**Four-axis SCARA robot for small-part handling**

**Who and why**
- Assembly shops that move, insert and turn small parts on a bench, by gripper or vacuum.
- They need a quick arm on a small footprint that runs from our existing cabinet.

**Volume and cost**
- 1,200 a year.
- Parts and assembly under €2,400 each, without cabinet. Tooling under €150,000.

**Performance**
- Reach 400 mm; in front, work as close as 160 mm from the shoulder axis.
- Shoulder swing at least 120° to each side.
- Stroke 150 mm. Payload 3 kg, with up to 0.05 kg m² about the tool axis.
- Press down with 100 N.
- At least 500°/s at shoulder and elbow, 1,000 mm/s vertically and 2,200°/s at the tool, each reached within 0.3 s under full payload.
- Repeatability ±0.03 mm in the plane.

**Size and mass**
- Base within 160 × 240 mm, including cable exits but not plugs.
- At most 16 kg.

**Fits to**
- Table: M8 on 120 × 120 or 135 × 120 mm, two 6 mm dowels.
- Tool face: ISO 9409-1-25-4-M4.
- Cabinet: four servo outputs, 200 V, 500 W together; 24 V, 1 A; 5 V, 0.6 A.
- User lines from base to outer arm: 15 wires, two 6 mm air tubes and one 4 mm. Valve and ejector ride on the arm.

**Safety and service**
- The tool must not sink when power fails; an operator can release it by hand.
- Position is known at switch-on.
- After a motor change, zero is found again with simple gauges.
- Indoors, dry, IP20.

**Maker**
- We build small machines. One fitter assembles each arm with bench tools; no piece may need matching to another.

**Design reasoning**

**What the brief asks of the joints**

The hard case is the arm straight out with 3 kg. About the shoulder the payload gives 3 × 0.4² + 0.05 = 0.53 kg m². I estimate the outer arm at 6.2 kg, centred 0.3 m out (0.56), and the spline nut and quill at 0.9 kg (0.14). With the inner arm and rotor this makes about 1.35 kg m². The other cases are 100 N pressed down at the tool, and a loaded tool axis without power.

**Design decisions**

1. **Split the reach 225 + 175 mm.** With the elbow folded to 141°, the tool comes within √(225² + 175² − 2 × 225 × 175 × cos 39°) = 142 mm of the shoulder.

2. **Strain wave reducers at shoulder and elbow.** One arcminute of backlash in a planetary gearbox is 0.12 mm at 400 mm, four times the repeatability allowed. I buy hat units of 50 to 1, size 20 and size 17. Each brings its own crossed roller bearing, so neither joint needs another.
   - Shoulder: 200 W motor, 56 N m peak. 56 / 1.35 = 41 rad/s², so 500°/s takes 0.21 s.
   - Elbow: 100 W motor, 34 N m peak. Holding the outer arm while the shoulder accelerates takes about 20 N m.
   - At 600°/s both motors turn at 5,000 of their 6,000 rpm.

3. **The shoulder motor hangs inside the base.** Beside the joint it would need 110 mm for the flange, 60 for the motor and 14 for walls. With a 45 mm conduit fitting and 28 mm of rear plate and glands, that is 257 mm, over the limit of 240.

4. **The elbow motor sits on the elbow.** A belt from the base would take 0.47 kg off the elbow. That is 0.47 × 0.225² = 0.024 kg m², 2% of the total, and doesn't pay for a shaft and belt through the shoulder.

5. **One quill lifts and turns.** A ball screw beside a plain spline would stand about 45 mm off and tilt the quill with 100 N × 45 mm = 4.5 N m. I choose a 16 mm ball screw spline with 16 mm lead and two rotating nuts, so the push stays on the axis. Its bore carries the vacuum.
   - The screw nut stands on a cast housing above the spline nut.
   - Clamp collars with soft buffers allow 163 mm between stops.

6. **Lift by one belt, 36 to 44 teeth.** The 100 W motor gives 0.32 × 44/36 × 2π/0.016 × 0.9 = 138 N; I rate it at 135 N. At 1,100 mm/s it turns at 5,040 rpm.

7. **Roll by two belt stages.** One stage of 11.5 to 1 from 18 teeth needs 207 teeth, a pulley 198 mm across, wider than the arm. Stages of 18 to 60 and 18 to 62 give 11.48 to 1 and 10 N m peak.
   - The long belt pulls 10 / 0.0296 = 338 N of its 400, so it is 20 mm wide.
   - The short belt would overload the motor's shaft. A milled bracket therefore carries a bearing at the shaft's end.
   - A sliding plate sets the long belt, and the bracket sliding on that plate sets the short one.

8. **Two holding brakes.** With only the screw nut held, the quill could wind itself down by turning. Payload and quill weigh 3.4 × 9.81 = 33 N. The lift brake holds 0.5 × 44/36 × 2π/0.016 = 240 N. The roll brake gives 0.32 × 11.48 = 3.7 N m against 33 × 0.016/2π = 0.084. One button frees both, as long as the 24 V supply is on.

9. **Lines go over the arm in a conduit.** Motors and reducers fill both hinge axes. Twelve lines make a bundle 18.1 mm across, and hollow drives with that bore are dearer, so the cost aim speaks against them. A Ø35 conduit swivels in its fittings, and a clip at each end keeps pull and twist off the plugs.

10. **Gravity-cast A356 for the structure.** Milling from solid wastes metal and machine time at 1,200 a year. High-pressure dies would take too much of the tooling money. A gravity die also takes the sand core that the hollow base needs. It asks for draft, mostly 2°, and milled seats.

11. **Absolute encoders with a backup cell** keep the position. A notch in the inner arm, pin holes in the arm and frame, and a flat on the quill take the zero gauges.

**Making**

- Base, inner arm, outer arm frame, nut housing: A356, gravity die, milled. All but the housing are painted.
- Cover: PC-ABS V0; lower nut cover: ABS. Both moulded.
- Buffers and stop sleeves: TPU, moulded.
- Flanges, elbow cap, collars, cartridge, adapter, large pulleys: 6061, turned and drilled; collars and adapter are also slit, the pulleys toothed.
- Roll bracket, brake plate: 6061, milled. Brake posts: 6061, turned.
- Idler shaft: C45, turned, bearing seats ground. Wave generator washers: C45, turned and drilled. Stop bushes: 42CrMo4, turned.
- Battery board: FR4 circuit board.
- Panels, motor plates, nut plate, valve bracket: DC01, laser-cut and zinc plated; all but the nut plate are bent.
- Bought: motors, reducers, quill set, belts, small pulleys, bearings, lift brake, conduit, connectors, valve and ejector.

**Assembly and service**

1. Build both reducer drives, the roll, lift and quill units, the top panel and the rear unit on the bench.
2. Lower the shoulder drive into the base. Add the stops, inner arm and elbow drive.
3. Screw on the outer arm frame; fit the spline nut and its pulley.
4. Fit the roll unit and long belt, then the lift unit.
5. Lower the quill unit through the spline nut. Fit the lift belt and set the tensions.
6. Add the lift brake, lower nut cover, buffer and collar.
7. Fit the top panel with its conduit and harness. Thread the cover over the free end.
8. Lead the harness into the base, plug in the rear unit and close it.
9. Add the vacuum unit and adapter; set the zeros.

For service the vacuum unit is unplugged and taken off first; then the cover slides up the conduit. The rear unit draws out with its leads connected, so the cell can be changed.

**Check against the brief**

- Reach 400 mm: met. Nearest work 142 mm in front: met.
- Shoulder swing ±132°: met. Beyond ±90° a limit set in the controller holds the elbow within ±125°; without it the outer arm or tool could hit the base or conduit.
- Stroke 150 mm: met. The tool face can go 23 mm below the mounting plane, so over a flat table the user must limit the travel to 140 mm. The buyer must be asked whether the base can stand 10 mm higher for the full 150.
- Payload and acceleration: to be tested. Estimates are 0.21 s at the shoulder and 38.4 / (10 / 0.05) = 0.19 s at the tool. Elbow and lift times are still to be worked out.
- Speeds 600°/s and 2,600°/s (4,975 rpm): met within motor speed. 1,100 mm/s: not shown; the screw nut's maker must allow 4,125 rpm.
- Press 100 N: met by the lift drive, 135 N rated for a working cycle. A lasting stall is not covered; the buyer must name the longest press. How far the arm yields under the push is to be tested.
- Repeatability: to be tested.
- Base 138 × 213 mm over the glands: met.
- Mass about 14 kg: met by estimate; to be weighed.
- Table, tool face and user lines: met, with both M8 patterns, four M4 on 25 mm, 15 wires and three tubes. Cabinet: the motors total 500 W, brakes and lamp draw 0.6 A at 24 V; at 5 V the supplier must confirm at most 0.15 A per encoder.
- No sinking without power: once closed, the lift brake holds 240 N against 33 N; the drop until then must be worked out from its closing time. Position at switch-on: met while the cell lasts.
- Hand release: missed. The button frees the brakes only while the 24 V supply is on; in a full power failure they can't be opened. Before release the lift brake must get a hand lever that springs back and can be reached with the cover on. Still to be worked out are how it lifts the brake's armature, a pull light enough for one hand while the other carries the 33 N of payload and quill, and a way out through the cover that still lets the cover slide up. The model doesn't have this lever yet.
- Zero by gauges: seats provided; the gauges themselves are still to be drawn; accuracy to be tested.
- IP20: missed. With the quill down, the cover's 39 mm mouth leaves 16 mm beside the vacuum tube, enough for the 12.5 mm test ball. The mouth must get a guard.
- Cost and tooling: not costed; quotes must be held against both limits before release. Gravity dies, one 100 W motor size on three axes and belts on two of them serve the aim.
- One fitter, no matched pieces: spigots, dowels and slots locate the units; assembly time to be tested.
- Known weak spot: the hinge stops suit an overrun that the drive is already braking. After a full-speed hit they must be renewed, and their threads in the castings and the joint's reducer checked before the arm runs again. Still open: the stops must be calculated for the shoulder's ½ × 1.35 × 10.5² = 74 J, and strengthened if they can shear.

design.py (build123d, millimetres) builds the pieces and their assembly, and ends with product, the parts list, where each made piece names the folder of its shop programs. Its other words: bodies: what moves as one, the first standing still; joins: how the copies of a body hold; joints: a tree, each at 0 in the pose drawn; stops: copies that meet at the end of a range; couples: gears, screws, belts and cables; cables: drawn only; order: each copy with the way it comes from, and how far; show: about six seconds of the product at work; stands: false if it is held, hung or bolted down; mounted: what a wall, door or bench holds; yearly: how many are made in a year; spec: the ratings, loads, sizes and flows of such a product; drives: what moves each axis; tools: tool points with their payload; unit: two parts of one bought reducer or screw. Part 1 of 5:

FILE: design.py
"""Four-axis SCARA robot: 400 mm reach, 150 mm stroke, 3 kg."""

import functools
import math

from build123d import *


def polar(radius, angle, centre=(0, 0)):
    return centre[0] + radius * math.cos(math.radians(angle)), centre[1] + radius * math.sin(math.radians(angle))


def ring(pcd, angles, centre=(0, 0)):
    return [polar(pcd / 2, angle, centre) for angle in angles]


def paired(*spots):
    return [(x, side * y) for x, y in spots for side in (-1, 1)]


def pitch_radius(teeth):
    return teeth * BELT_PITCH / (2 * math.pi)


def belt_centres(small, large, teeth):
    """Distance between the axes of two pulleys under an endless belt."""
    r1, r2, centres = pitch_radius(small), pitch_radius(large), teeth
    for _ in range(20):
        lean = math.asin((r2 - r1) / centres)
        centres = (teeth * BELT_PITCH - math.pi * (r1 + r2) - 2 * lean * (r2 - r1)) / (2 * math.cos(lean))
    return centres


INNER_LINK, OUTER_LINK = 225, 175
SHOULDER_RANGE, ELBOW_RANGE, ROLL_RANGE = 132, 141, 360
SHOULDER_POSE, ELBOW_POSE, QUILL_POSE = -17, -76, 16
LIFT_DOWN, LIFT_UP = 38, 125
QUILL_AXIS = (OUTER_LINK, 0)

# Metric screws: pitch, clearance hole, counterbore, cap head (diameter, height, key), button head, washer, nut (across flats, height)
PITCH = {3: 0.5, 4: 0.7, 5: 0.8, 6: 1, 8: 1.25}
CLEAR = {3: 3.4, 4: 4.5, 5: 5.5, 6: 6.6, 8: 9}
COUNTERBORE = {3: 6, 4: 7.5}
CAP_HEAD = {3: (5.5, 3, 2.5), 4: (7, 4, 3), 5: (8.5, 5, 4), 6: (10, 6, 5), 8: (13, 8, 6)}
BUTTON_HEAD = {3: (5.7, 1.65, 2), 4: (7.6, 2.2, 2.5), 5: (9.5, 2.75, 3)}
WASHER, END_WASHER = {4: (4.3, 9, 0.8), 5: (5.3, 10, 1)}, {3: (3.2, 12, 1), 4: (4.3, 12, 1)}
NUTS, HEX_HEAD = {3: (5.5, 2.4), 4: (7, 3.2)}, {4: (7, 2.8)}
SERRATED_WASHER, RING_TERMINAL_T = (4.3, 8, 0.5), 0.8
LEAD_IN, EDGE_BREAK = 0.5, 0.4  # chamfers at the mouths of bores, and on the castings' cut edges that a hand meets
SPIGOT_PLAY, SLIP = 0.03, 0.02  # off the diameter of every centring spigot, and of a seat that a hub slides on
DRAFT, STOCK = 2, 1.2  # castings: draft, and metal left for milling
SHEET, PLATE, MOTOR_PLATE = 2, 3, 4  # steel for panels, brackets and motor plates; each is bent at a radius of one thickness

# AC servo motors with absolute encoders: 200 W, flange 60 and 100 W, flange 40
MOTOR_200 = dict(square=60, flange=8, body=60, length=80, pilot=50, pilot_h=3, pcd=70, screw=5, angles=(45, 135, 225, 315),
                 shaft=14, shaft_l=30, key=5, key_l=16, key_at=21, key_in=3, key_out=2.3, end_screw=4, core=28, journal=0, brake=0)
MOTOR_100 = dict(square=40, flange=5, body=48, length=66, pilot=30, pilot_h=2.5, pcd=46, screw=4, angles=(135, 315),
                 shaft=8, shaft_l=35, key=3, key_l=25, key_at=21.5, key_in=1.8, key_out=1.4, end_screw=3, core=18, journal=0, brake=0)
BEARING_GRIP, BEARING_PLAY, BEARING_FLOAT = 0.005, 0.01, 0.1  # the idler's inner rings are pressed on (k5); outer rings slide in (H7), with end float
ROLL_MOTOR_100 = dict(MOTOR_100, key_l=16, key_at=19, journal=5, brake=27)  # the short key leaves the shaft's end whole; a bearing slides onto this journal (f6)
# The roll motor's holding brake lies between stator and encoder. With the power off it holds the spline nut, so that the quill can't wind down through the braked screw nut
MOTOR_BRAKE_DISC = (30, 4, 7)  # diameter; from and to, behind the stator
KEY_TOP = MOTOR_100["shaft"] / 2 - MOTOR_100["key_in"] + MOTOR_100["key"]
# The motors' sockets: across and along the axis from the stator's end (the encoder's from its own seam); the plug's height, width and length; its tongue's width and length.
# The power tongue is too wide for the encoder's socket, and the encoder's too long for the power socket; the brake's is wider and shorter than both
SOCKET_H = 3
POWER_SOCKET = dict(at=(-7, 8), plug=(6, 9, 12), tongue=(6, 9))
ENCODER_SOCKET = dict(at=(3, -7), plug=(6, 7, 13), tongue=(4, 11))
BRAKE_SOCKET = dict(at=(9, -10), plug=(6, 9, 8), tongue=(7, 5))

# Hat-type strain wave units with crossed roller bearing, sizes 20 and 17
GEAR_RATIO = 50
GEAR_20 = dict(outer=90, height=28.5, spline=70, spline_pcd=62, output_pcd=84, flex=50, hub=28, hub_pcd=22, hub_top=15.5, rings=(52, 74))
GEAR_17 = dict(outer=80, height=26.5, spline=60, spline_pcd=54, output_pcd=74, flex=42, hub=22, hub_pcd=16, hub_top=22.5, rings=(45, 65))
OUTPUT_ANGLES = [quarter + step for quarter in range(0, 360, 90) for step in (-15, 0, 15, 45)]
SPLINE_ANGLES = range(0, 360, 30)
HUB_ANGLES = (60, 180, 300)
GEAR_RECESS, GEAR_TEETH_W, GEAR_THREAD = 2, 9, 10
CORD, CORD_GROOVE = 1.5, (2.1, 1.15)  # O-rings: cord; groove width and depth
THIN_CORD, THIN_GROOVE = 1, (1.5, 0.78)  # at the motors' pilots and on the elbow cap

# Base
BASE_H, BASE_DECK, BASE_STEP_X = 150, 149, -68
BASE_W, BASE_REAR, BASE_R, BASE_BLEND, BASE_EDGE = 98, -125, 60, 60, 2
BASE_WALL, BASE_FLOOR, BASE_ROOF = 7, 8, 12
FOOT_W, FOOT_FRONT, FOOT_T, FOOT_PAD, FOOT_SPOT, FOOT_CORNER, FOOT_ROOT = 138, 52, 10, 8.5, 17, 6, 1.5
FOOT_HOLES = paired((34, 60), (34 - 120, 60), (34 - 135, 60))  # M8 on 120 x 120 or 135 x 120
FOOT_DOWELS, FOOT_DOWEL = paired((-34, 60)), 6
FOOT_RECESS_X = FOOT_HOLES[-1][0] - FOOT_SPOT / 2, FOOT_HOLES[2][0] + FOOT_SPOT / 2  # one milled pad round the top of each rear pair of holes
FOOT_RECESS_Y, FOOT_RECESS_R = FOOT_HOLES[-1][1] - FOOT_SPOT / 2, 5
ACCESSORY_HOLES = paired((-115, 30), (-85, 30))
WINDOW_W, WINDOW_Z, WINDOW_R = 74, (10, 136), 5
BASE_CONDUIT = (-102, 0)
SHOULDER_STOP_R = 69
BASE_STOPS = paired(polar(SHOULDER_STOP_R, 146))  # the sleeves meet at 132.7 degrees and the heads at 135.2, before the arm reaches the conduit at 136.1
SHOULDER_STOP = dict(d=16, h=11, screw=8, length=16, seat=3, bush=10.5)
ELBOW_STOP = dict(d=14, h=8, screw=6, length=10, seat=2, bush=8)
STOP_FLANGE, STOP_PLAY, STOP_THREAD = 1, 0.2, 15  # each stop's screw clamps a flanged steel bush, and its head keeps the sleeve on

# Zero references. A flat gauge in the base's slot enters the notch in the inner arm's rear (J1). A pin through the inner arm enters the frame (J2),
# and a gauge pinned under the frame's nose meets the quill's flat and tip (J3
ZERO_NOTCH, ZERO_NOTCH_H, ZERO_NOTCH_R, ZERO_SLOT_X, ZERO_SLOT_DEPTH = 5, 16, 50.5, (-58, -68), 2
ZERO_PIN, ZERO_PIN_R, ZERO_PIN_DEPTH = 4, 46.5, 8
ARM_ZERO_PIN, FRAME_ZERO_PINS = (INNER_LINK - ZERO_PIN_R, 0), [(-ZERO_PIN_R, 0), (OUTER_LINK + ZERO_PIN_R, 0)]

# Motor flanges. The shoulder's is measured up from its motor face, the elbow's down from it
SHOULDER_FLANGE = dict(spigot=90, spigot_h=5, rim=110, rim_h=6, hub=76, seat=14.5, thread=9.5, pcd=101, angles=[22.5 + k for k in range(0, 360, 45)])
ELBOW_FLANGE = dict(spigot=64, spigot_h=4, rim=82, rim_h=7, hub=66, seat=12.5, thread=8.2, pcd=74, angles=[22.5 + k for k in range(0, 360, 45)])
SPLINE_SCREW_SINK = 3.5
DOWEL, DOWEL_L, FLANGE_DOWEL = 3, 10, polar(SHOULDER_FLANGE["pcd"] / 2, 225)
SHOULDER_MOTOR_Z = BASE_H - SHOULDER_FLANGE["spigot_h"]
SHOULDER_GEAR_Z = SHOULDER_MOTOR_Z + SHOULDER_FLANGE["seat"]

# Inner arm, from its underside
ARM_Z, ARM_H, ARM_LEDGE = 163, 37, 28
ARM_R, ARM_ELBOW_R, ARM_EDGE = 50, 46.5, 1.2
ARM_WAIST = [(-2, 51.5), (140, 36.5), (185, 37.8), (224, 50)]  # foot of the step along each side
ARM_STEP_LEAN, ARM_STEP_ROOT = 10, 1.5
ARM_POCKET_W, ARM_POCKET_H, ARM_RIB, ARM_CROSS_RIB_X, ARM_STOP_BOSS = 66, 29, 5, 125, 16
SHOULDER_SEAT = SHOULDER_GEAR_Z + GEAR_20["height"] - ARM_Z
ELBOW_SEAT, SEAT_PILOT, SEAT_RELIEF = 12, 6, 1.5
GREASE_D, GREASE_H = 36, 5
OUTPUT_SCREW_SINK = 5
ELBOW_STOP_R = 59.5
ARM_STOPS = paired(polar(ELBOW_STOP_R, 163.5, (INNER_LINK, 0)))
CAP_BORE, CAP_D, CAP_T, CAP_H, CAP_PCD, CAP_THREAD, CAP_ANGLES = 40, 58, 3, 7, 49, 6, range(45, 360, 90)
CAP_SEAL_Z, CAP_SEAL = 5, CAP_BORE - 2 * THIN_CORD

# Outer arm frame, from its underside and the elbow axis
FRAME_Z, FRAME_H, FRAME_R, FRAME_SIDE_R = 210, 36, 52, 380
FRAME_RIM, FRAME_FLOOR = 6, 6
ELBOW_PAD_D, ELBOW_PAD_H, ELBOW_SPOT_D, ELBOW_SPOT_Z = 84, 11, 8, 10
NOSE_R, NOSE_H, NOSE_SEAT, NOSE_HOLLOW = 43, 26, 28, (62, 14)
BOSS_D, ELBOW_STOP_BOSS_Z, EARTH_ANGLE = 11, 8, 225
FRAME_EARTH = polar(40, EARTH_ANGLE)
REAR_COVER_SCREW, FRONT_COVER_ANGLE, FRONT_COVER_R = (1, 45), 74, 44
COVER_SCREWS = paired(REAR_COVER_SCREW, polar(FRONT_COVER_R, FRONT_COVER_ANGLE, QUILL_AXIS))
ELBOW_MOTOR_Z = ELBOW_FLANGE["spigot_h"]
ELBOW_GEAR_Z = ELBOW_MOTOR_Z - ELBOW_FLANGE["seat"]

# Cover. Rows of wall and shoulder: height, rear radius, nose radius, side radius; of the tower: height, rear centre, rear radius, nose radius
COVER_WALL, DECK_Z, TOWER_Z, TOWER_SIDE_R, TOWER_MOUTH = 2.5, 182, 295, 120, 39
WALL_ROWS = [(FRAME_H, 48.5, 48.5, 400), (106, 46.3, 45, 400), (176, 44, 40.4, 400)]
SHOULDER_ROWS = [WALL_ROWS[-1], (180, 42.7, 40.1, 420), (DECK_Z, 39.5, 39.8, 470)]
TOWER_ROWS = [(DECK_Z, 155, 32, 39.8), (238, 158, 28.5, 35), (TOWER_Z - 2, 161, 24.5, 29.5)]
TOWER_EDGE = 2
REAR_FACET = [(-44.5, 160), (-20, DECK_Z)]
COVER_PAD = 3
COVER_FILLET, GROOVE_FILLET, GROOVE_ROOT = COVER_WALL / 2, 1, 0.6  # where walls meet; inside, along the rear grooves; round the screws' washers
GROOVE_R = 5.2  # at the screw; the grooves widen and lean in on their way up
FRONT_GROOVE_TOP, REAR_GROOVE_TOP = (8.5, 8), (7, 1.6)  # radius, and how far the floor has moved in
RECESS_Z, RECESS_REAR_R, RECESS_W, RECESS_X = 170, 27, 71, (38, 96)
OPENING_W, OPENING_X = 50, 74
PANEL_SCREWS = paired((40, 30), (56, 30), (72, 30))  # the last pair holds the valve bracket too, clear of the ejector

# Ball screw spline 16 x 16, from the frame's underside
QUILL_D, QUILL_BORE, QUILL_LEAD, QUILL_TIP, QUILL_END = 16, 11, 16, 26 - FRAME_Z, 30
QUILL_FLAT, QUILL_FLAT_ANGLE = (1, 10, 10), 120  # depth, length, above the tip; it lies between two grooves
QUILL_GROOVE, SPLINE_GROOVE_ANGLES = (1.5, 1), (60, 180, 300)  # radius, depth
NUT_RING, NUT_FLANGE, NUT_FLANGE_T, NUT_RING_H, NUT_PCD, NUT_PILOT, NUT_NECK, NUT_NECK_H, NUT_TAIL = 48, 64, 6, 21, 56, 42, 36, 10, 31
NUT_ANGLES, NUT_NOSE = range(0, 360, 60), (20, 2)
SPLINE_NUT, SCREW_NUT = dict(length=50, pcd=29), dict(length=40, pcd=28)
SPLINE_NUT_Z = NOSE_SEAT + NUT_FLANGE_T + NUT_NECK_H  # the nuts' pulley faces
SCREW_NUT_Z = 90
COLLAR_D, COLLAR_H, COLLAR_SLIT, COLLAR_SCREW_X, COLLAR_SEAT = 32, 13, 1, 12, 4
BUFFER_H, BUFFER_WALL = 10, 2.7
CIRCLIP_GROOVE, CIRCLIP_T, CIRCLIP_LUG, CIRCLIP_END = (15.2, 1.1), 1, 3.7, 4  # DIN 471 16 x 1 backs the upper collar, so far from the quill's end
QUILL_L = SCREW_NUT_Z + SCREW_NUT["length"] + LIFT_DOWN + BUFFER_H + COLLAR_H + CIRCLIP_END - QUILL_TIP
ADAPTER_H, ADAPTER_DEPTH, ADAPTER_PORT, ADAPTER_SCREW = 40, 29, 5, 5
ADAPTER_SCREW_Z = ADAPTER_H - ADAPTER_DEPTH + QUILL_FLAT[2] + QUILL_FLAT[1] / 2  # this set screw, on the flat, only clocks the adapter
ADAPTER_CLAMP_Z, ADAPTER_CUT_Z, SAW_D, SAW_GAP = (22, 34), 15, 40, 0.5  # two screws close the slit; the saw stops so far from the axis
TOOL_PCD, TOOL_ANGLES, TOOL_SPIGOT, TOOL_RECESS, TOOL_PIN = 25, range(45, 360, 90), (31.5, 6), (16, 4), (4, 5)  # ISO 9409-1-25-4-M4: h8, H7, H7
TOOL_PIN_AT = polar(TOOL_PCD / 2, 90)
BARB_HEX, BARB_H, BARB_D, BARB_THREAD, BARB_BORE = (7, 3.5), 10.5, 4.8, 4, 2.5  # takes the vacuum tube, inside the quill's end

# Nut housing and lower nut cover
HOUSING_R, HOUSING_WALL, HOUSING_TOP, HOUSING_DRAFT = 42, 8.5, 8, 1.5
HOUSING_LEAN = 3  # of the outside, along which the die's halves shut on each other in the windows
HOUSING_H = SCREW_NUT_Z + NUT_NECK_H - NOSE_SEAT
HOUSING_GAP, HOUSING_REAR_X, HOUSING_LEGS_X, HOUSING_FRONT_X, HOUSING_WAIST = 66, -33, (-17, -2), 24, 59
HOUSING_BORE = NUT_PILOT + 0.5  # the screw nut floats in it, and finds its place on the quill
HOUSING_SCREWS = paired((-9, 37), polar(37.5, 14))
HOUSING_DOWELS, HOUSING_SLOT = paired(polar(37.5, 34)), 4  # the first dowel sets the housing; the second clocks it, in a slot so long that points at the first
HOUSING_SCREW_SINK = 6
NUT_COVER_D, NUT_COVER_CONE, NUT_COVER_TIP, NUT_COVER_H, NUT_COVER_HOLE, NUT_COVER_WALL = 86, 62, 44, 9, 35, 2
NUT_COVER_SCREWS = ring(74, (60, 180, 300))

# Belt drives, profile 3GT: teeth of the small pulley, the large pulley and the belt; width
# At the roll's peak of 10 N m the long belt pulls 338 N of its 400, and the short one 110 N of its 180
BELT_PITCH, BELT_BACK, BELT_LAND = 3, 0.9, 0.38
TOOTH_R, TOOTH_ROOT, TOOTH_PLAY = 0.85, 0.3, 0.01  # radii of the belt's tooth and of its root; every pulley's groove is the tooth, grown by the play
LIFT_BELT, SHORT_BELT, LONG_BELT = (36, 44, 115, 9), (18, 60, 74, 9), (18, 62, 94, 20)
LIFT_BELT_ANGLE, SHORT_BELT_ANGLE, LONG_BELT_ANGLE = 166, 185, 195.5
LIFT_AXIS = polar(belt_centres(*LIFT_BELT[:3]), LIFT_BELT_ANGLE, QUILL_AXIS)
IDLER_AXIS = polar(belt_centres(*LONG_BELT[:3]), LONG_BELT_ANGLE, QUILL_AXIS)
ROLL_AXIS = polar(belt_centres(*SHORT_BELT[:3]), SHORT_BELT_ANGLE, IDLER_AXIS)
LIFT_BELT_Z, LONG_BELT_Z = 84.15, 61
PULLEY_FLANGE, PULLEY_PLAY, PULLEY_HUB_H, PULLEY_HUB = 1.2, 1.3, 7.5, 20
LIFT_PULLEY_H, ROLL_PULLEY_H, NUT_PULLEY_BORE, ROLL_PULLEY_SINK = 12, 28, 18, 20
IDLER_PULLEY_H, SET_SCREW_ANGLES = 11, (0, 90)
BELT_TRAVEL = 4  # length that the slots allow

# Lift unit; its aluminium posts lead the motor's heat into the frame
LIFT_BOSS_Z, POST_L, POST_STUD, POST_AF = 33, 40, 8, 10
LIFT_POSTS = [(35, 43), (96, 46), (104, 18)]
LIFT_PLATE_Z = LIFT_BOSS_Z + POST_L
LIFT_PLATE = [(24, 47.5), (24, 36.5), (30, 36.5), (30, 20), (48, 5), (84, 4), (112, 10), (112, 26), (104, 52), (46, 51), (31, 49), (28, 47.5)]
TENSION_TAB_H, TENSION_DROP, TENSION_Y, TENSION_SCREW_L = 18, 12, 42, 16
BRAKE_POST_R, BRAKE_POST_D, BRAKE_POST_L, BRAKE_SPIGOT, BRAKE_POST_THREAD = 28, 11, 15, (6, 3), 8.5
BRAKE_POSTS = ring(2 * BRAKE_POST_R, (0, 180))  # their spigots sit in reamed holes, and so centre the brake on the motor's pilot within 0.1
BRAKE_D, BRAKE_H, BRAKE_PCD, BRAKE_ANGLES = 46, 27, 40, (90, 210, 330)
BRAKE_PLATE_D, BRAKE_PLATE_T, BRAKE_PLATE_EAR, BRAKE_RECESS, HUB_CLEARANCE = 49, 8, 6, 1.5, 22
BRAKE_DISC, BRAKE_HUB = (33, 2, 6), (14, -2, 8)  # diameter, from, to; the hub is held between the pulley and a washer on the shaft's end
LIFT_MOTOR_SCREWS = ring(MOTOR_100["pcd"], MOTOR_100["angles"], LIFT_AXIS)
LIFT_BRAKE_POSTS = [(LIFT_AXIS[0] + x, LIFT_AXIS[1] + y) for x, y in BRAKE_POSTS]
BRAKE_PLATE_Z = LIFT_PLATE_Z + MOTOR_PLATE + BRAKE_POST_L

# Roll unit. The plate slides on the frame to set the long belt, and the motor's bracket slides on the plate to set the short one
ROLL_PLATE_Z = 30
ROLL_BOSSES = [(20, -43), (130, -44), (132.5, -1)]
ROLL_PLATE = [(13, -47), (30, -49), (70, -52), (110, -52), (139, -49), (139, 6), (92, 6), (76, -2), (30, -2), (30, -33), (13, -38)]
ROLL_PLATE_FRONT, ROLL_PLATE_BACK = max(x for x, _ in ROLL_PLATE), ROLL_PLATE[8][0]  # the back edge lies behind the motor
ROLL_TAB_Y, ROLL_TAB_H, ROLL_JACK, ROLL_JACK_L = (-44, -32), 22, (157.5, -36, 42), 20  # the jack screw's tip bears on a leg of the nut housing
ROLL_WINDOW, ROLL_WINDOW_D = (79, -44), 10  # to pluck the short belt
ROLL_SCREW_ANGLES = [-angle for angle in MOTOR_100["angles"]]
ROLL_MOTOR_SCREWS, NUT_PLATE_D, NUT_PLATE_EAR = ring(MOTOR_100["pcd"], ROLL_SCREW_ANGLES, ROLL_AXIS), 39, 5
# The bracket reaches down through the plate, and on a post inside the belt's loop it carries a 688 bearing for the end of the motor's shaft.
# Of the belt's 109 N at most, that bearing takes 50 N or more; the rest loads the motor like 55 N at 20 from its face, where it may bear 68 N
ROLL_FLANGE_T, ROLL_COLLAR_D, ROLL_POST_W, ROLL_POST_BLEND, ROLL_FOOT_D = 8, 29.9, 18, 5.5, 21
ROLL_LUG_X, ROLL_LUG, ROLL_TENSION_Z = -29, (6, 9), ROLL_PLATE_Z + 1.5  # the tension screw in this lug bears on the plate's back edge
OUTBOARD_BEARING, OUTBOARD_SHIM = dict(bore=8, outside=16, width=5, shoulder=10.6), (8.1, 10, 0.5)  # the shim keeps the pulley off the outer ring
ROLL_MOTOR_Z = ROLL_PLATE_Z + MOTOR_PLATE + ROLL_FLANGE_T
OUTBOARD_Z = ROLL_MOTOR_Z - ROLL_MOTOR_100["shaft_l"]
SHORT_BELT_Z = OUTBOARD_Z + OUTBOARD_BEARING["width"] + OUTBOARD_SHIM[2] + PULLEY_FLANGE + (SHORT_BELT[3] + PULLEY_PLAY) / 2
# With both belts at their tightest, the idler's 6201 takes 740 N and its 6000 490 N
LOWER_BEARING, UPPER_BEARING = dict(bore=10, outside=26, width=8, shoulder=15.1, land=23), dict(bore=12, outside=32, width=10, shoulder=18.4, land=28)
CARTRIDGE_Z, CARTRIDGE_H, CARTRIDGE_D, CARTRIDGE_SPIGOT, CARTRIDGE_PCD, CARTRIDGE_ANGLES, CARTRIDGE_THREAD = 20.5, 27.5, 48, 31, 40, range(45, 360, 90), 9.5
CARTRIDGE_SEAT = ROLL_PLATE_Z + MOTOR_PLATE - CARTRIDGE_Z
CARTRIDGE_SCREWS = ring(CARTRIDGE_PCD, CARTRIDGE_ANGLES, IDLER_AXIS)
BEARINGS_Z = (CARTRIDGE_Z, CARTRIDGE_Z + CARTRIDGE_H - UPPER_BEARING["width"])
IDLER_SHAFT = dict(shaft=LOWER_BEARING["bore"], key=3, key_l=8, key_at=5.3, key_in=1.8, key_out=1.4, end_screw=4, thread=10)  # key to DIN 6885
IDLER_SHOULDER, IDLER_L, IDLER_FLAT, IDLER_FLAT_L = 14.5, 70, 0.5, 6
IDLER_PULLEY_Z, IDLER_RECESS, IDLER_RELIEF = 10.5, CARTRIDGE_SPIGOT + 2, 1  # the pulley's rim stands round the cartridge's end
IDLER_RIM, IDLER_SEAT = [SHORT_BELT_Z + side * IDLER_PULLEY_H / 2 - IDLER_PULLEY_Z for side in (-1, 1)], CARTRIDGE_Z - IDLER_PULLEY_Z  # above the hub's end
IDLER_Z = IDLER_PULLEY_Z + 0.2  # the shaft ends short of the washer, which so clamps the pulley
IDLER_SCREW_Z = LONG_BELT_Z - IDLER_Z + (LONG_BELT[3] + PULLEY_PLAY + PULLEY_HUB_H) / 2 + PULLEY_FLANGE

# Top panel on its two legs
PANEL_Z = RECESS_Z - COVER_WALL
PANEL = [(-26, 14), (-10, 30), (22, 30), (32, 36), (114, 36)]
PANEL_LEGS = [(-39, 0), (126, 19)]  # the screw in each foot
PANEL_BACK = PANEL[0][0] - 2 * SHEET  # outer face of the rear leg
PANEL_LEG_W, PANEL_FOOT, CLINCH_NUT = 20, 5.5, (5.4, 7.9, 2)  # M4 nut: shank, body, height
PANEL_AIR = [((34, -15), 6), ((51, -15), 6), ((66, -16), 4)]

# Under each end of the conduit the twelve lines are taped into a tight bundle, 18.9 across, and a rubber-lined P-clip 18 x 12 closes on it
BUNDLE_D, WRAP_T, WRAP_L = 18.1, 0.4, 18
P_CLIP_D, P_CLIP_W, P_CLIP_T, P_CLIP_LINER, P_CLIP_BEND, P_CLIP_HOLE = 18, 12, 0.8, 1.5, 1.5, 5.3
P_CLIP_SCREW, P_CLIP_END, P_CLIP_RUN, P_CLIP_ARC, P_CLIP_WIDE, P_CLIP_LEGS = 17.5, 23.5, 7.5, 297, 14.4, 1.8
P_CLIP_AXIS = P_CLIP_D / 2 + P_CLIP_LINER + P_CLIP_T
ARM_CLIP_Z, ARM_CLIP_EAR, ARM_CLIP_POST = 148, 14, (7.1, 18)  # on a clinch standoff, in an ear of the panel's rear leg
BASE_CLIP_Z, BASE_LUG = 128, (8, 12, 121)  # on a lug under the base's roof: thickness, inner and lower edge
BASE_LUG_X = BASE_CONDUIT[0] + P_CLIP_AXIS
PANEL_DSUB, LAMP_AT, BUTTON_AT = (48, 17.5), (44, 1.5), (62, 1.5)

# Rear plate, seen from behind: across, and above the table
REAR_PLATE_W, REAR_PLATE_Z, SHELF_W, SHELF_L, SHELF_Z = 96, (15, 147), 68, 82, 11
REAR_SCREWS = [(x, z) for x in (-43, 43) for z in (28, 126)]
REAR_BOSS = (9, 15)  # diameter and length
GLANDS = [(-20, 58), (20, 58)]
REAR_AIR = [((8, 100), 6), ((26, 100), 6), ((26, 80), 4)]
REAR_DSUB = (-24, 96)
# The user line parts at a latching in-line connector, 2 x 8 poles at 2 mm, on a standoff behind the rear D-sub's lower jack post.
# Either half passes a D-sub's cut-out, and the plug also passes the conduit's fittings. Width, thickness and length
COUPLER, HARNESS_PLUG, COUPLER_TONGUE, COUPLER_DEPTH = (18, 8, 16), (18, 7, 8), (5, 16), 7
COUPLER_EAR, COUPLER_EAR_T, COUPLER_SCREW_X, COUPLER_POST = 6, 2, -13, (5.5, 40, 8)  # the standoff: across flats, length, depth of thread
SHELF = Plane((0, SHELF_Z, 0), (1, 0, 0), (0, 1, 0)).location
BOARD_SIZE, BOARD_T, BOARD_AT, BOARD_POST_L, CLINCH_HOLE = (44, 54), 1.6, (-10, 37), 8, 4.2  # on the shelf: across and inward
BOARD_HOLES = [(x, y) for x in (-18, 18) for y in (-23, 23)]
BOARD_POSTS = [(BOARD_AT[0] + x, BOARD_AT[1] + y) for x, y in BOARD_HOLES]
CELL_D, CELL_L, CELL_AT, CLIP_BASE, CLIP_SEAT, EARTH_AT = 14.5, 50, (24, 42), 6.5, 4, (24, 11)
BLOCK_SIZE, BLOCK_AT, BLOCK_POST_L = (60, 14, 14), (0, 76), 25  # terminal block of the motor cable
BLOCK_HOLES, POLE_PITCH = ring(27, (0, 180)), 4.5
BLOCK_POSTS = [(x, BLOCK_AT[1]) for x, _ in BLOCK_HOLES]
BOARD_INPUT, BOARD_CELL, BOARD_PLUG_H = (-10, 1), (5, 21), 8  # the board's sockets
# The socket of each encoder's lead, for axes J1 to J4 in turn. No two have the same number of poles, so that two leads can't change places
BOARD_OUTPUTS = {axis: dict(at=(9, 11 - 9 * k), poles=7 + k) for k, axis in enumerate(("Shoulder", "Elbow", "Lift", "Roll"))}

# Panel hardware
CONDUIT_D, FITTING_D, FITTING_H, FITTING_THREAD, FITTING_BORE, FITTING_SOCKET = 35, 45, 39, 32, 27, 28
GLAND_THREAD, GLAND_AF, GLAND_H, CABLE_D = 20, 24, 26, 10
BULKHEAD = {6: (12, 14), 4: (10, 12)}  # by tube: thread, across flats
BULKHEAD_TAIL = 10  # short unions, which leave their tubes room to bend over the roll motor
DSUB_FLANGE, DSUB_SHELL, DSUB_BACK, DSUB_CUTOUT, DSUB_SCREWS = (39.2, 12.5, 1), (25, 8.3), (27.5, 10.7), (28.8, 11.4), 33.3  # IEC 60807, shell size A
DSUB_H, DSUB_HOLE, DSUB_EAR, DSUB_HOOD_H, JACK_POST_L, JACK_POST_STUD = 7, 3.2, 2, 26, 5, 6
LAMP_THREAD, LAMP_TAIL, DSUB_TAIL, GLAND_BORE, GLAND_TAIL, BULKHEAD_H = 12, 16, 9, 15, 10, 17
HOLE_PLAY = 0.3  # round panel hardware and motor pilots in laser-cut holes

# Vacuum unit on the cover. Ejector and valve: thickness, then y and z from and to
BRACKET_X, BRACKET_W, BRACKET_FOOT, BRACKET_EAR, BRACKET_TOP = 89, 56, 74.5, 8.5, 246  # foot: its rear edge
BRACKET = Plane.YZ.offset(BRACKET_X).location
EJECTOR, EJECTOR_DISPLAY, EJECTOR_PORTS = (13, (-30, 30), (184, 236)), (24, 9), (-4, 16)
VALVE, VALVE_COIL, VALVE_PORTS = (13, (-26, 48), (192, 246)), (40, 20), (30, 42)
EJECTOR_SCREWS, VALVE_SCREWS = [(-22, 188), (22, 188)], [(-20, 241), (23, 241)]  # each pair lies clear of the unit on the other side

# Conduit and outside cables. The conduit's arch: along the line from its foot to the elbow, height, heading above that line
CONDUIT_ARCH = [(-2, 400, 90), (150, 585, 0)]
LEFT_COIL, RIGHT_COIL = (-186, -175), (30, -346)
LEFT_TURNS = [(88, 5), (77, 5), (66, 5), (72, 14), (84, 14), (95, 12), (88, 23), (77, 23)]  # radius and height of each turn
RIGHT_TURNS = [(111, 5), (100, 5), (89, 5), (78, 5), (83, 14), (94, 14), (105, 14), (100, 23), (89, 23)]
POWER_PLUG, ENCODER_PLUG, USER_PLUG = (40, 20, 44), (40, 18, 52), (38, 16, 40)  # width, height, length

INNER = Rot(0, 0, SHOULDER_POSE) * Pos(0, 0, ARM_Z)
OUTER = Rot(0, 0, SHOULDER_POSE) * Pos(INNER_LINK, 0, FRAME_Z) * Rot(0, 0, ELBOW_POSE)
REAR = Plane((BASE_REAR, 0, 0), (0, -1, 0), (-1, 0, 0)).location

UP, DOWN = (Align.CENTER, Align.CENTER, Align.MIN), (Align.CENTER, Align.CENTER, Align.MAX)


# Features that many pieces share; most work on the part that is being built, and the last three return a solid or a sketch

def rounds(spots, d, start, end, mode=Mode.ADD):
    with Locations(*[(x, y, min(start, end)) for x, y in spots]):
        Cylinder(d / 2, abs(end - start), align=UP, mode=mode)


def holes(spots, d, start, end):
    rounds(spots, d, start, end, Mode.SUBTRACT)


def tapped(spots, size, face, depth):
    """Blind threads from a face (upward if depth is positive), with three pitches of core hole beyond."""
    holes(spots, size, face, face + depth)
    holes(spots, size - PITCH[size], face, face + depth + math.copysign(3 * PITCH[size], depth))


def lead_in(spot, d, face, way):
    """Chamfers the mouth of a bore that runs from a face, upward (1) or downward (-1)."""
    with Locations(Location((*spot, face), (0 if way > 0 else 180, 0, 0))):
        Cone(d / 2 + LEAD_IN, d / 2, LEAD_IN, align=UP, mode=Mode.SUBTRACT)


def countersinks(spots, d, face, way):
    """Breaks the mouths of drilled holes that run from a face, upward (1) or downward (-1)."""
    with Locations(*[Location((*spot, face), (0 if way > 0 else 180, 0, 0)) for spot in spots]):
        Cone(d / 2 + EDGE_BREAK, d / 2, EDGE_BREAK, align=UP, mode=Mode.SUBTRACT)


def bosses(spots, d, floor, top, stock=0):
    """Drafted bosses, d across at the top, with a flare at the root."""
    grow, flare = math.tan(math.radians(DRAFT)), 1.5
    root = d / 2 + grow * (top - floor - flare)
    boss = turned((0, floor - 1), (root + flare, floor - 1), (root + flare, floor), (root, floor + flare), (d / 2 - grow * stock, top + stock), (0, top + stock))
    with Locations(*spots):
        add(boss)


def turned(*profile):
    """A solid of revolution from (radius, z) corners."""
    with BuildPart() as part:
        with BuildSketch(Plane.XZ):
            Polygon(*profile, align=None)
        revolve(axis=Axis.Z)
    return part.part


def eared(radius, reach, ear):
    """An oval flange: a circle, with tangents to an ear at each end of x."""
    touch = math.degrees(math.acos((radius - ear) / reach))
    with BuildSketch() as plan:
        with BuildLine():
            for turn in (0, 180):
                end = polar(reach, turn)
                ThreePointArc(polar(ear, turn - touch, end), polar(ear, turn, end), polar(ear, turn + touch, end))
                Line(polar(ear, turn + touch, end), polar(radius, turn + touch))
                ThreePointArc(polar(radius, turn + touch), polar(radius, turn + 90), polar(radius, turn + 180 - touch))
                Line(polar(radius, turn + 180 - touch), polar(ear, turn + 180 - touch, polar(-reach, turn)))
        make_face()
    return plan.sketch


def oval(z, x1, r1, x2, r2, side):
    """Two end circles joined by two side arcs, at height z."""
    along = ((side - r1) ** 2 - (side - r2) ** 2 + (x2 - x1) ** 2) / (2 * (x2 - x1))
    centre = Vector(x1 + along, -math.sqrt((side - r1) ** 2 - along**2))
    rear, front = (centre + (Vector(x, 0) - centre).normalized() * side for x in (x1, x2))
    waist = centre + (rear + front - centre * 2).normalized() * side
    below = lambda point: (point.X, -point.Y)
    with BuildSketch(Plane.XY.offset(z)) as plan:
        with BuildLine():
            ThreePointArc(front, waist, rear)
            ThreePointArc(rear, (x1 - r1, 0), below(rear))
            ThreePointArc(below(rear), below(waist), below(front))
            ThreePointArc(below(front), (x2 + r2, 0), front)
        make_face()
    return plan.sketch


# Links and covers

def base_plan(inset, rear):
    with BuildSketch() as plan:
        Circle(BASE_R - inset)
        Rectangle(-rear, BASE_W - 2 * inset, align=(Align.MAX, Align.CENTER))
        fillet([v for v in plan.vertices() if rear < v.X < 0], BASE_BLEND + inset)
    return plan.sketch


@functools.cache
def base_body(rear=BASE_REAR):
    """Column and feet, solid. The die parts on the middle plane, so the feet taper outward."""
    taper = (FOOT_W - BASE_W) / 2 * math.tan(math.radians(DRAFT))
    with BuildPart() as body:
        extrude(base_plan(0, rear), BASE_H)
        chamfer([e for e in body.edges().group_by(Axis.Z)[-1] if e.center().X > rear + 1], BASE_EDGE)
        with BuildSketch(Plane.YZ.offset(rear)):
            Polygon((-FOOT_W / 2, 0), (FOOT_W / 2, 0), (FOOT_W / 2, FOOT_T - taper), (0, FOOT_T + 2.5 * taper), (-FOOT_W / 2, FOOT_T - taper), align=None)
        feet = extrude(amount=FOOT_FRONT + 3 - rear, mode=Mode.PRIVATE)
        with BuildSketch() as outline:
            Polygon((rear, -FOOT_W / 2), (FOOT_FRONT, -FOOT_W / 2), (FOOT_FRONT + 2.5, 0), (FOOT_FRONT, FOOT_W / 2), (rear, FOOT_W / 2), align=None)
            fillet([v for v in outline.vertices() if v.X == FOOT_FRONT], FOOT_CORNER)
        add(feet & extrude(amount=2 * FOOT_T, mode=Mode.PRIVATE))
        fillet([e for e in body.edges() if abs(e.center().Z - FOOT_T) < 0.5 and e.bounding_box().size.X > 20], FOOT_ROOT)
    return body.part


@functools.cache
def base_room(past=0):
    """What the sand core leaves: the room for motor and cables, and the rear window"""
    with BuildPart() as room:
        extrude(Pos(0, 0, BASE_FLOOR) * base_plan(BASE_WALL, BASE_REAR + BASE_WALL), BASE_H - BASE_ROOF - BASE_FLOOR)
        fillet([e for e in room.edges() if e.center().X < BASE_REAR + BASE_WALL + 1 or e.bounding_box().size.Z < 1], 1.9)
        with Locations(REAR * Pos(0, 0, -REAR_BOSS[1])):
            with Locations(*REAR_SCREWS):
                Cone(REAR_BOSS[0] / 2, REAR_BOSS[0] / 2 + 0.5, REAR_BOSS[1], align=UP, mode=Mode.SUBTRACT)
        with BuildSketch(Plane.YZ.offset(BASE_REAR - past)):
            with Locations((0, sum(WINDOW_Z) / 2)):
                RectangleRounded(WINDOW_W, WINDOW_Z[1] - WINDOW_Z[0], WINDOW_R)
        extrude(amount=past + 2 * BASE_WALL)
        with Locations((BASE_LUG_X, *BASE_LUG[1:])):
            Box(BASE_LUG[0], BASE_W / 2, BASE_H - BASE_LUG[2], align=Align.MIN, mode=Mode.SUBTRACT)
        fillet([e for e in room.edges(Select.LAST) if e.center().Z > BASE_H - BASE_ROOF - 1 or e.center().Y > BASE_W / 2 - BASE_WALL - 1], 1.9)
    return room.part


def base_shell():
    """The hollow casting, with its faces and the conduit's deck milled."""
    with BuildPart() as shell:
        add(base_body())
        add(base_room(), mode=Mode.SUBTRACT)
        with Locations((BASE_STEP_X, 0, BASE_DECK)):
            Box(-BASE_REAR, FOOT_W, BASE_ROOF, align=(Align.MAX, Align.CENTER, Align.MIN), mode=Mode.SUBTRACT)
    return shell.part


def foot_recess():
    """The outline of the pad round the top of the rear foot holes, in the middle plane."""
    with BuildSketch(Plane.XZ) as recess:
        with Locations((sum(FOOT_RECESS_X) / 2, FOOT_PAD + FOOT_RECESS_R)):
            SlotCenterToCenter(FOOT_RECESS_X[1] - FOOT_RECESS_X[0] - FOOT_RECESS_R, 2 * FOOT_RECESS_R)
    return recess.sketch


def zero_slot():
    with BuildSketch(Plane.XY.offset(BASE_H)) as slot:
        with Locations((sum(ZERO_SLOT_X) / 2, 0)):
            SlotCenterToCenter(ZERO_SLOT_X[0] - ZERO_SLOT_X[1], ZERO_NOTCH)
    return slot.sketch


def make_base():
    flange = SHOULDER_FLANGE
    with BuildPart() as base:
        add(base_shell())
        extrude(zero_slot(), -ZERO_SLOT_DEPTH, mode=Mode.SUBTRACT)
        deck_step = base.edges().group_by(Axis.Z)[-1].filter_by_position(Axis.X, BASE_STEP_X - 1, ZERO_SLOT_X[0] + ZERO_NOTCH).filter_by_position(Axis.Y, -BASE_W / 3, BASE_W / 3)
        chamfer(base.edges().group_by(Axis.Z)[0] + base.edges().group_by(Axis.X)[0] + deck_step, EDGE_BREAK)
        holes([(0, 0)], flange["spigot"], BASE_H - BASE_ROOF - 1, BASE_H)
        lead_in((0, 0), flange["spigot"], BASE_H, -1)
        tapped(ring(flange["pcd"], flange["angles"]), 4, BASE_H, -8)
        holes([FLANGE_DOWEL], DOWEL, BASE_H - DOWEL_L / 2 - 1, BASE_H)
        tapped(BASE_STOPS, SHOULDER_STOP["screw"], BASE_H, -STOP_THREAD)
        holes([BASE_CONDUIT], FITTING_THREAD, WINDOW_Z[1] - 1, BASE_H)
        tapped(ACCESSORY_HOLES, 4, BASE_DECK, -6)
        countersinks(ACCESSORY_HOLES, 4, BASE_DECK, -1)
        holes(FOOT_HOLES, CLEAR[8], 0, FOOT_T + 1)
        countersinks(FOOT_HOLES, CLEAR[8], 0, 1)
        holes(FOOT_HOLES[:2], FOOT_SPOT, FOOT_PAD, FOOT_T + 2)
        for side in (-1, 1):
            extrude(Pos(0, side * FOOT_RECESS_Y) * foot_recess(), FOOT_SPOT + 1, dir=(0, side, 0), mode=Mode.SUBTRACT)
            rim = base.edges(Select.NEW).group_by(Axis.Y)
            chamfer(rim[0] + rim[-1], EDGE_BREAK)
        countersinks(FOOT_HOLES, CLEAR[8], FOOT_PAD, -1)
        holes(FOOT_DOWELS, FOOT_DOWEL, 0, FOOT_T + 1)
        countersinks(FOOT_DOWELS, FOOT_DOWEL, 0, 1)
        with Locations(REAR):
            tapped(REAR_SCREWS, 4, 0, -10)
            holes([(-P_CLIP_SCREW, BASE_CLIP_Z)], 5, BASE_REAR - BASE_LUG_X, BASE_REAR - BASE_LUG_X - BASE_LUG[0])
    return base.part


def arm_plan():
    lean = math.degrees(math.asin((ARM_R - ARM_ELBOW_R) / INNER_LINK))
    corners = [polar(r, side * (90 - lean), (x, 0)) for x, r, side in ((0, ARM_R, -1), (INNER_LINK, ARM_ELBOW_R, -1), (INNER_LINK, ARM_ELBOW_R, 1), (0, ARM_R, 1))]
    with BuildSketch() as plan:
        with BuildLine():
            Line(corners[0], corners[1])
            ThreePointArc(corners[1], (INNER_LINK + ARM_ELBOW_R, 0), corners[2])
            Line(corners[2], corners[3])
            ThreePointArc(corners[3], (-ARM_R, 0), corners[0])
        make_face()
    return plan.sketch


def arm_step(z, inset):
    with BuildSketch(Plane.XY.offset(z)) as step:
        start, waist, turn, end = ((x, y - inset) for x, y in ARM_WAIST)
        with BuildLine():
            sweep_in = ThreePointArc(start, waist, turn)
            TangentArc(turn, end, tangent=sweep_in % 1)
            Polyline(end, (end[0], ARM_R + 10), (start[0], ARM_R + 10), start)
        make_face()
    return step.sketch


@functools.cache
def arm_body():
    """The inner arm as cast: drafted from its underside, stepped along the waist, ribbed below."""
    rise = ARM_H + 1 - ARM_LEDGE
    with BuildPart() as arm:
        extrude(arm_plan(), ARM_H, taper=DRAFT)
        fillet(arm.edges().group_by(Axis.Z)[-1], ARM_EDGE)
        step = loft([arm_step(ARM_LEDGE, 0), arm_step(ARM_H + 1, rise * math.tan(math.radians(ARM_STEP_LEAN)))], ruled=True, mode=Mode.PRIVATE).solid()
        step = step.fillet(ARM_STEP_ROOT, step.edges().group_by(Axis.Z)[0].filter_by(GeomType.LINE, reverse=True))
        add([step, step.mirror(Plane.XZ)], mode=Mode.SUBTRACT)
        with BuildSketch() as pockets:
            Rectangle(INNER_LINK, ARM_POCKET_W, align=(Align.MIN, Align.CENTER))
            Circle(ARM_R + 1, mode=Mode.SUBTRACT)
            with Locations((INNER_LINK, 0)):
                Circle(ARM_ELBOW_R, mode=Mode.SUBTRACT)
            Rectangle(2 * INNER_LINK, ARM_RIB, mode=Mode.SUBTRACT)
            with Locations((ARM_CROSS_RIB_X, 0)):
                Rectangle(ARM_RIB, 2 * ARM_R, mode=Mode.SUBTRACT)
            with Locations((SHOULDER_STOP_R - ARM_R / 2, 0)):
                SlotCenterToCenter(ARM_R, ARM_STOP_BOSS, mode=Mode.SUBTRACT)
            fillet(pockets.vertices(), 4.5)
        for outline in pockets.faces():
            pocket = extrude(outline, ARM_POCKET_H, taper=DRAFT, mode=Mode.PRIVATE).solid()
            add(pocket.fillet(2, pocket.edges().group_by(Axis.Z)[-1]), mode=Mode.SUBTRACT)
    return arm.part

def make_inner_arm():
    shoulder, elbow = (0, 0), (INNER_LINK, 0)
    with BuildPart() as arm:
        add(arm_body())
        chamfer(arm.edges().group_by(Axis.Z)[0], EDGE_BREAK)
        for axis, gear, seat, face, way in ((shoulder, GEAR_20, SHOULDER_SEAT, 0, 1), (elbow, GEAR_17, ELBOW_SEAT, ARM_H, -1)):  # reducer seats
            holes([axis], gear["outer"] + SEAT_RELIEF, face, seat - way * SEAT_PILOT)
            holes([axis], gear["outer"], face, seat)
            lead_in(axis, gear["outer"] + SEAT_RELIEF, face, way)
            lead_in(axis, gear["outer"], seat - way * SEAT_PILOT, way)
            screws, back = ring(gear["output_pcd"], OUTPUT_ANGLES, axis), ARM_H - face
            holes(screws, CLEAR[3], seat, back)
            holes(screws, COUNTERBORE[3], back - way * OUTPUT_SCREW_SINK, back)
            countersinks(screws, COUNTERBORE[3], back, -way)
        holes([shoulder], GREASE_D, SHOULDER_SEAT, SHOULDER_SEAT + GREASE_H)
        holes([elbow], CAP_BORE, 0, ELBOW_SEAT)
        holes([elbow], CAP_D + 1, 0, CAP_T)
        lead_in(elbow, CAP_D + 1, 0, 1)
        lead_in(elbow, CAP_BORE, CAP_T, 1)
        tapped(ring(CAP_PCD, CAP_ANGLES, elbow), 3, CAP_T, CAP_THREAD)
        tapped([(SHOULDER_STOP_R, 0)], SHOULDER_STOP["screw"], 0, STOP_THREAD)
        holes(ARM_STOPS, ELBOW_STOP["screw"], ARM_POCKET_H - 1, ARM_H)
        holes([(-ZERO_NOTCH_R, 0)], ZERO_NOTCH, 0, ZERO_NOTCH_H)
        holes([ARM_ZERO_PIN], ZERO_PIN, 0, ARM_H)
        countersinks([ARM_ZERO_PIN], ZERO_PIN, 0, 1)
        countersinks([ARM_ZERO_PIN], ZERO_PIN, ARM_H, -1)
    return arm.part


def frame_plan(z, inset):
    return oval(z, 0, FRAME_R - inset, OUTER_LINK, FRAME_R - inset, FRAME_SIDE_R - inset)


@functools.cache
def frame_body(stock=0):
    """The outer arm's tray as cast, with stock on the faces that are milled."""
    grow = math.tan(math.radians(DRAFT))
    with BuildPart() as frame:
        extrude(frame_plan(0, 0), FRAME_H + stock, taper=DRAFT)
        tray = extrude(frame_plan(FRAME_FLOOR, FRAME_RIM + grow * (2 * FRAME_H - FRAME_FLOOR)), FRAME_H, taper=-DRAFT, mode=Mode.PRIVATE).solid()
        add(tray.fillet(2, tray.edges().group_by(Axis.Z)[0]), mode=Mode.SUBTRACT)
        bosses([(0, 0)], ELBOW_PAD_D, FRAME_FLOOR, ELBOW_PAD_H)
        with BuildSketch(Plane.XY.offset(FRAME_FLOOR)) as nose:
            with Locations(QUILL_AXIS):
                Circle(NOSE_R + 1)
                Rectangle(2 * FRAME_R, 4 * FRAME_R, align=(Align.MIN, Align.CENTER))
                Rectangle(FRAME_R / 2, 4 * FRAME_R)
        block = extrude(amount=NOSE_H - FRAME_FLOOR, taper=DRAFT, mode=Mode.PRIVATE)
        add(block & extrude(frame_plan(0, FRAME_RIM / 2), NOSE_H, mode=Mode.PRIVATE))
        with Locations((*QUILL_AXIS, NOSE_H)):
            Cone(NUT_FLANGE / 2 + 1, NUT_FLANGE / 2 + 1 - grow * (2 + stock), NOSE_SEAT + stock - NOSE_H, align=UP)
        with BuildSketch(Plane.XY.offset(NOSE_H)):  # pads under the nut housing's legs
            with Locations(*[Location((*QUILL_AXIS, 0), (0, 0, angle)) for angle in (0, 104, 256)]):
                with Locations((NUT_FLANGE / 2 + 2, 0)):
                    RectangleRounded(16, 17, 3)
            with Locations(QUILL_AXIS):
                with Locations(*HOUSING_DOWELS, *HOUSING_SCREWS[2:]):
                    Circle(HOUSING_WALL / 2 + 0.5)
        extrude(amount=NOSE_SEAT + stock - NOSE_H)
        bosses([(ELBOW_STOP_R, 0)], BOSS_D, FRAME_FLOOR, ELBOW_STOP_BOSS_Z)
        bosses(LIFT_POSTS, BOSS_D, FRAME_FLOOR, LIFT_BOSS_Z, stock)
        bosses(ROLL_BOSSES, BOSS_D - 1, FRAME_FLOOR, ROLL_PLATE_Z, stock)
        bosses([*PANEL_LEGS, FRAME_EARTH], BOSS_D, FRAME_FLOOR, FRAME_H, stock)
        for spot, heading, width, top in ((PANEL_LEGS[0], 180, BOSS_D, FRAME_H + stock), (FRAME_EARTH, EARTH_ANGLE, BOSS_D, FRAME_H + stock), (ROLL_BOSSES[0], 270, BOSS_D - 1, ROLL_PLATE_Z - 2)):
            with BuildSketch(Plane.XY.offset(FRAME_FLOOR)):  # webs from the rear bosses to the rim
                with Locations(spot):
                    Rectangle(FRAME_RIM + 4, width, heading, align=(Align.MIN, Align.CENTER))
            extrude(amount=top - FRAME_FLOOR, taper=DRAFT)
        bosses(COVER_SCREWS[:2], BOSS_D - 1, FRAME_FLOOR, FRAME_H, stock)
        bosses(COVER_SCREWS[2:], BOSS_D - 1, NOSE_H, FRAME_H, stock)
        with Locations(QUILL_AXIS):
            hollow = Cone(NOSE_HOLLOW[0] / 2, NOSE_HOLLOW[0] / 2 - 1, NOSE_HOLLOW[1], align=UP, mode=Mode.PRIVATE).solid()
        add(hollow.fillet(2, hollow.edges().group_by(Axis.Z)[-1]), mode=Mode.SUBTRACT)
    return frame.part


def frame_edges(frame):
    """The outer edges of the underside and of the rim."""
    return ShapeList(frame.faces().group_by(Axis.Z)[level].sort_by(SortBy.AREA)[-1].outer_wire() for level in (0, -1))


def at_quill(spots):
    return [(OUTER_LINK + x, y) for x, y in spots]


def make_frame():
    with BuildPart() as frame:
        add(frame_body())
        chamfer(frame_edges(frame.part).edges(), EDGE_BREAK)
        holes([(0, 0)], ELBOW_FLANGE["spigot"], 0, ELBOW_PAD_H)
        lead_in((0, 0), ELBOW_FLANGE["spigot"], 0, 1)
        holes(ring(ELBOW_FLANGE["pcd"], ELBOW_FLANGE["angles"]), CLEAR[4], 0, ELBOW_PAD_H)
        holes(ring(ELBOW_FLANGE["pcd"], ELBOW_FLANGE["angles"]), ELBOW_SPOT_D, ELBOW_SPOT_Z, ELBOW_PAD_H)
        holes([QUILL_AXIS], NUT_RING, 0, NOSE_SEAT)
        lead_in(QUILL_AXIS, NOSE_HOLLOW[0], 0, 1)
        lead_in(QUILL_AXIS, NUT_RING, NOSE_SEAT, -1)
        tapped(ring(NUT_PCD, NUT_ANGLES, QUILL_AXIS), 4, NOSE_SEAT, -8)
        holes(at_quill(HOUSING_SCREWS), CLEAR[4], 0, NOSE_SEAT)
        holes(at_quill(HOUSING_SCREWS), COUNTERBORE[4], 0, HOUSING_SCREW_SINK)
        holes(at_quill(HOUSING_DOWELS), DOWEL, NOSE_SEAT - DOWEL_L / 2 - 1, NOSE_SEAT)
        tapped(at_quill(NUT_COVER_SCREWS), 3, 0, 7.5)
        holes([(ELBOW_STOP_R, 0)], ELBOW_STOP["screw"], 0, ELBOW_STOP_BOSS_Z)
        holes(FRAME_ZERO_PINS, ZERO_PIN, 0, ZERO_PIN_DEPTH)
        tapped(LIFT_POSTS, 5, LIFT_BOSS_Z, -10)
        tapped(ROLL_BOSSES, 4, ROLL_PLATE_Z, -10)
        tapped([*COVER_SCREWS, *PANEL_LEGS, FRAME_EARTH], 4, FRAME_H, -10.5)
    return frame.part


def groove(spot, angle, top_z, top, grown):
    """The way of a driver down to a cover screw: a half round, open toward angle."""
    sections = []
    for z, radius, moved in ((FRAME_H + COVER_PAD - 2 * grown, GROOVE_R, 0), (top_z + 1, *top)):
        with BuildSketch(Plane.XY.offset(z)) as section:
            with Locations(Location((*spot, 0), (0, 0, angle))):
                with Locations((12 - GROOVE_R - moved, 0)):
                    SlotOverall(24 + 2 * grown, 2 * (radius + grown))
        sections.append(section.sketch)
    with BuildPart() as way:
        loft(sections, ruled=True)
        if not grown:
            fillet(way.edges().group_by(Axis.Z)[0], GROOVE_ROOT)
        mirror(about=Plane.XZ)
    return way.part


@functools.cache
def cover_body(wall=0):
    """The cover as a solid, or with wall the room inside it."""
    deck = DECK_Z - wall
    lower = lambda rows, drops: [oval(z - drop, 0, rear - wall, OUTER_LINK, nose - wall, side - wall) for (z, rear, nose, side), drop in zip(rows, drops)]
    tower = [oval(z - wall, x, rear - wall, OUTER_LINK, nose - wall, TOWER_SIDE_R) for z, x, rear, nose in TOWER_ROWS]
    z, x, rear, nose = TOWER_ROWS[0]  # outside, the tower's foot flares into the deck; the flare runs out toward the nose
    lean = (nose - TOWER_ROWS[1][3]) / (TOWER_ROWS[1][0] - z)
    arc = ring(2 * COVER_FILLET, range(270, 179, -30), (COVER_FILLET, COVER_FILLET))
    flare = [] if wall else [oval(z + up, x, rear + out, OUTER_LINK, nose - lean * up, TOWER_SIDE_R) for out, up in arc]
    z, x, rear, nose = TOWER_ROWS[-1]
    crown = oval(TOWER_Z - wall, x, rear - wall - TOWER_EDGE, OUTER_LINK, nose - wall - TOWER_EDGE, TOWER_SIDE_R)
    front = groove(COVER_SCREWS[3], FRONT_COVER_ANGLE, TOWER_Z, FRONT_GROOVE_TOP, wall)
    (x0, z0), (x1, z1) = REAR_FACET
    with BuildPart() as upper:
        if flare:
            loft(flare)
        loft([*(flare[-1:] or tower[:1]), *tower[1:]])
        loft([tower[-1], crown], ruled=True)
        if wall:
            fillet(upper.edges().filter_by_position(Axis.Z, TOWER_Z - wall - TOWER_EDGE - 0.1, TOWER_Z).filter_by(lambda e: e.bounding_box().size.Z < 0.1), COVER_FILLET)
        add(front, mode=Mode.SUBTRACT)
    with BuildPart() as body:
        loft(lower(WALL_ROWS, (0, 0, wall / 2)))
        loft(lower(SHOULDER_ROWS, (wall / 2, 0.8 * wall, wall)))
        add(groove(REAR_COVER_SCREW, 90, DECK_Z, REAR_GROOVE_TOP, wall), mode=Mode.SUBTRACT)
        if wall:
            fillet([e for e in body.edges(Select.NEW) if e.center().Z > FRAME_H + 1], GROOVE_FILLET)
        add(front, mode=Mode.SUBTRACT)
        facet = Plane((x0, 0, z0), z_dir=(z0 - z1, 0, x1 - x0)).offset(-wall)
        split(bisect_by=facet, keep=Keep.BOTTOM)
        with BuildSketch(Plane.XY.offset(RECESS_Z - wall)) as recess:
            rear, half, (wide, end) = RECESS_REAR_R + wall, RECESS_W / 2 + wall, RECESS_X
            with BuildLine():
                tip = CenterArc((0, 0), rear, 103, 154)
                Polyline(tip @ 1, (wide - 3, -half), (end + wall, -half), (end + wall, half), (wide - 3, half), tip @ 0)
            make_face()
            fillet(recess.vertices().group_by(Axis.X)[-1], 3 + wall)
        well = extrude(amount=deck - RECESS_Z + wall + 1, taper=-DRAFT, mode=Mode.PRIVATE).solid()
        add(well.fillet(1 + wall, well.edges().group_by(Axis.Z)[0]), mode=Mode.SUBTRACT)
        if wall:  # round the facet, and where the deck meets the recess's wall
            fillet(body.faces().filter_by(facet).edges() + body.edges(Select.NEW).group_by(Axis.Z)[-1], COVER_FILLET)
        add(upper.part)
    return body.part


def cover_openings():
    with BuildPart() as openings:
        rounds([QUILL_AXIS], TOWER_MOUTH, TOWER_Z - COVER_WALL, TOWER_Z)
        rounds(COVER_SCREWS, CLEAR[4], FRAME_H, FRAME_H + COVER_PAD)
        rounds(PANEL_SCREWS, CLEAR[4], PANEL_Z, RECESS_Z)
        rounds([(0, 0)], OPENING_W, PANEL_Z, RECESS_Z)
        with Locations((0, 0, PANEL_Z)):
            Box(OPENING_X, OPENING_W, COVER_WALL, align=(Align.MIN, Align.CENTER, Align.MIN))
    return openings.part


def make_cover():
    with BuildPart() as cover:
        add(cover_body())
        add(cover_body(COVER_WALL), mode=Mode.SUBTRACT)
        add(cover_openings(), mode=Mode.SUBTRACT)
    return cover.part


def housing_cone(stock=0):
    lean = math.tan(math.radians(HOUSING_LEAN))
    return turned((0, -stock), (HOUSING_R + lean * stock, -stock), (HOUSING_R - lean * (HOUSING_H + stock), HOUSING_H + stock), (0, HOUSING_H + stock))


def housing_room(stock=0):
    """The inside of the nut housing, and its windows for the belts, the cover's grooves and the roll plate's key"""
    under, inner, (rear, front) = HOUSING_H - HOUSING_TOP, HOUSING_R - HOUSING_WALL, HOUSING_LEGS_X
    with BuildPart() as room:
        with BuildSketch(mode=Mode.PRIVATE) as plan:
            Circle(inner)
            Rectangle(2 * HOUSING_R, HOUSING_GAP, align=(Align.MAX, Align.CENTER))
            with Locations((rear, 0)):
                Rectangle(2 * HOUSING_R, 4 * HOUSING_R, align=(Align.MAX, Align.CENTER))
        start = Pos(0, 0, -stock) * plan.sketch
        cup = extrude(start, under + stock, taper=HOUSING_DRAFT, mode=Mode.PRIVATE).solid()
        add(cup.fillet(2, cup.edges().group_by(Axis.Z)[-1]))
        with BuildSketch(Plane.XY.offset(-stock)):
            with Locations(*paired(((front + HOUSING_FRONT_X) / 2, HOUSING_WAIST / 2 + HOUSING_R / 2))):
                RectangleRounded(HOUSING_FRONT_X - front, HOUSING_R, 5)
            with Locations((HOUSING_REAR_X, 0)):
                Rectangle(HOUSING_R, 2 * HOUSING_R, align=(Align.MAX, Align.CENTER))
        extrude(amount=HOUSING_H + 2 * stock + 1, taper=HOUSING_DRAFT)
        with BuildSketch(Plane.XY.offset(-stock)):
            with Locations((front, 0)):
                Rectangle(HOUSING_FRONT_X - front, 2 * HOUSING_R, align=(Align.MIN, Align.CENTER))
        extrude(amount=under + stock, taper=HOUSING_DRAFT)
    return room.part


def dowel_slot():
    with BuildSketch() as slot:
        with Locations(HOUSING_DOWELS[1]):
            SlotOverall(HOUSING_SLOT, DOWEL + SLIP, rotation=90)
    return slot.sketch


def make_nut_housing():
    with BuildPart() as housing:
        add(housing_cone())
        add(housing_room(STOCK), mode=Mode.SUBTRACT)
        holes([(0, 0)], HOUSING_BORE, HOUSING_H - HOUSING_TOP, HOUSING_H)
        lead_in((0, 0), HOUSING_BORE, HOUSING_H, -1)
        holes(ring(NUT_PCD, NUT_ANGLES), 4, HOUSING_H - HOUSING_TOP - 2, HOUSING_H)
        tapped(HOUSING_SCREWS, 4, 0, 9.5)
        holes(HOUSING_DOWELS[:1], DOWEL, 0, DOWEL_L / 2 + 1)
        extrude(dowel_slot(), DOWEL_L / 2 + 1, mode=Mode.SUBTRACT)
    return housing.part
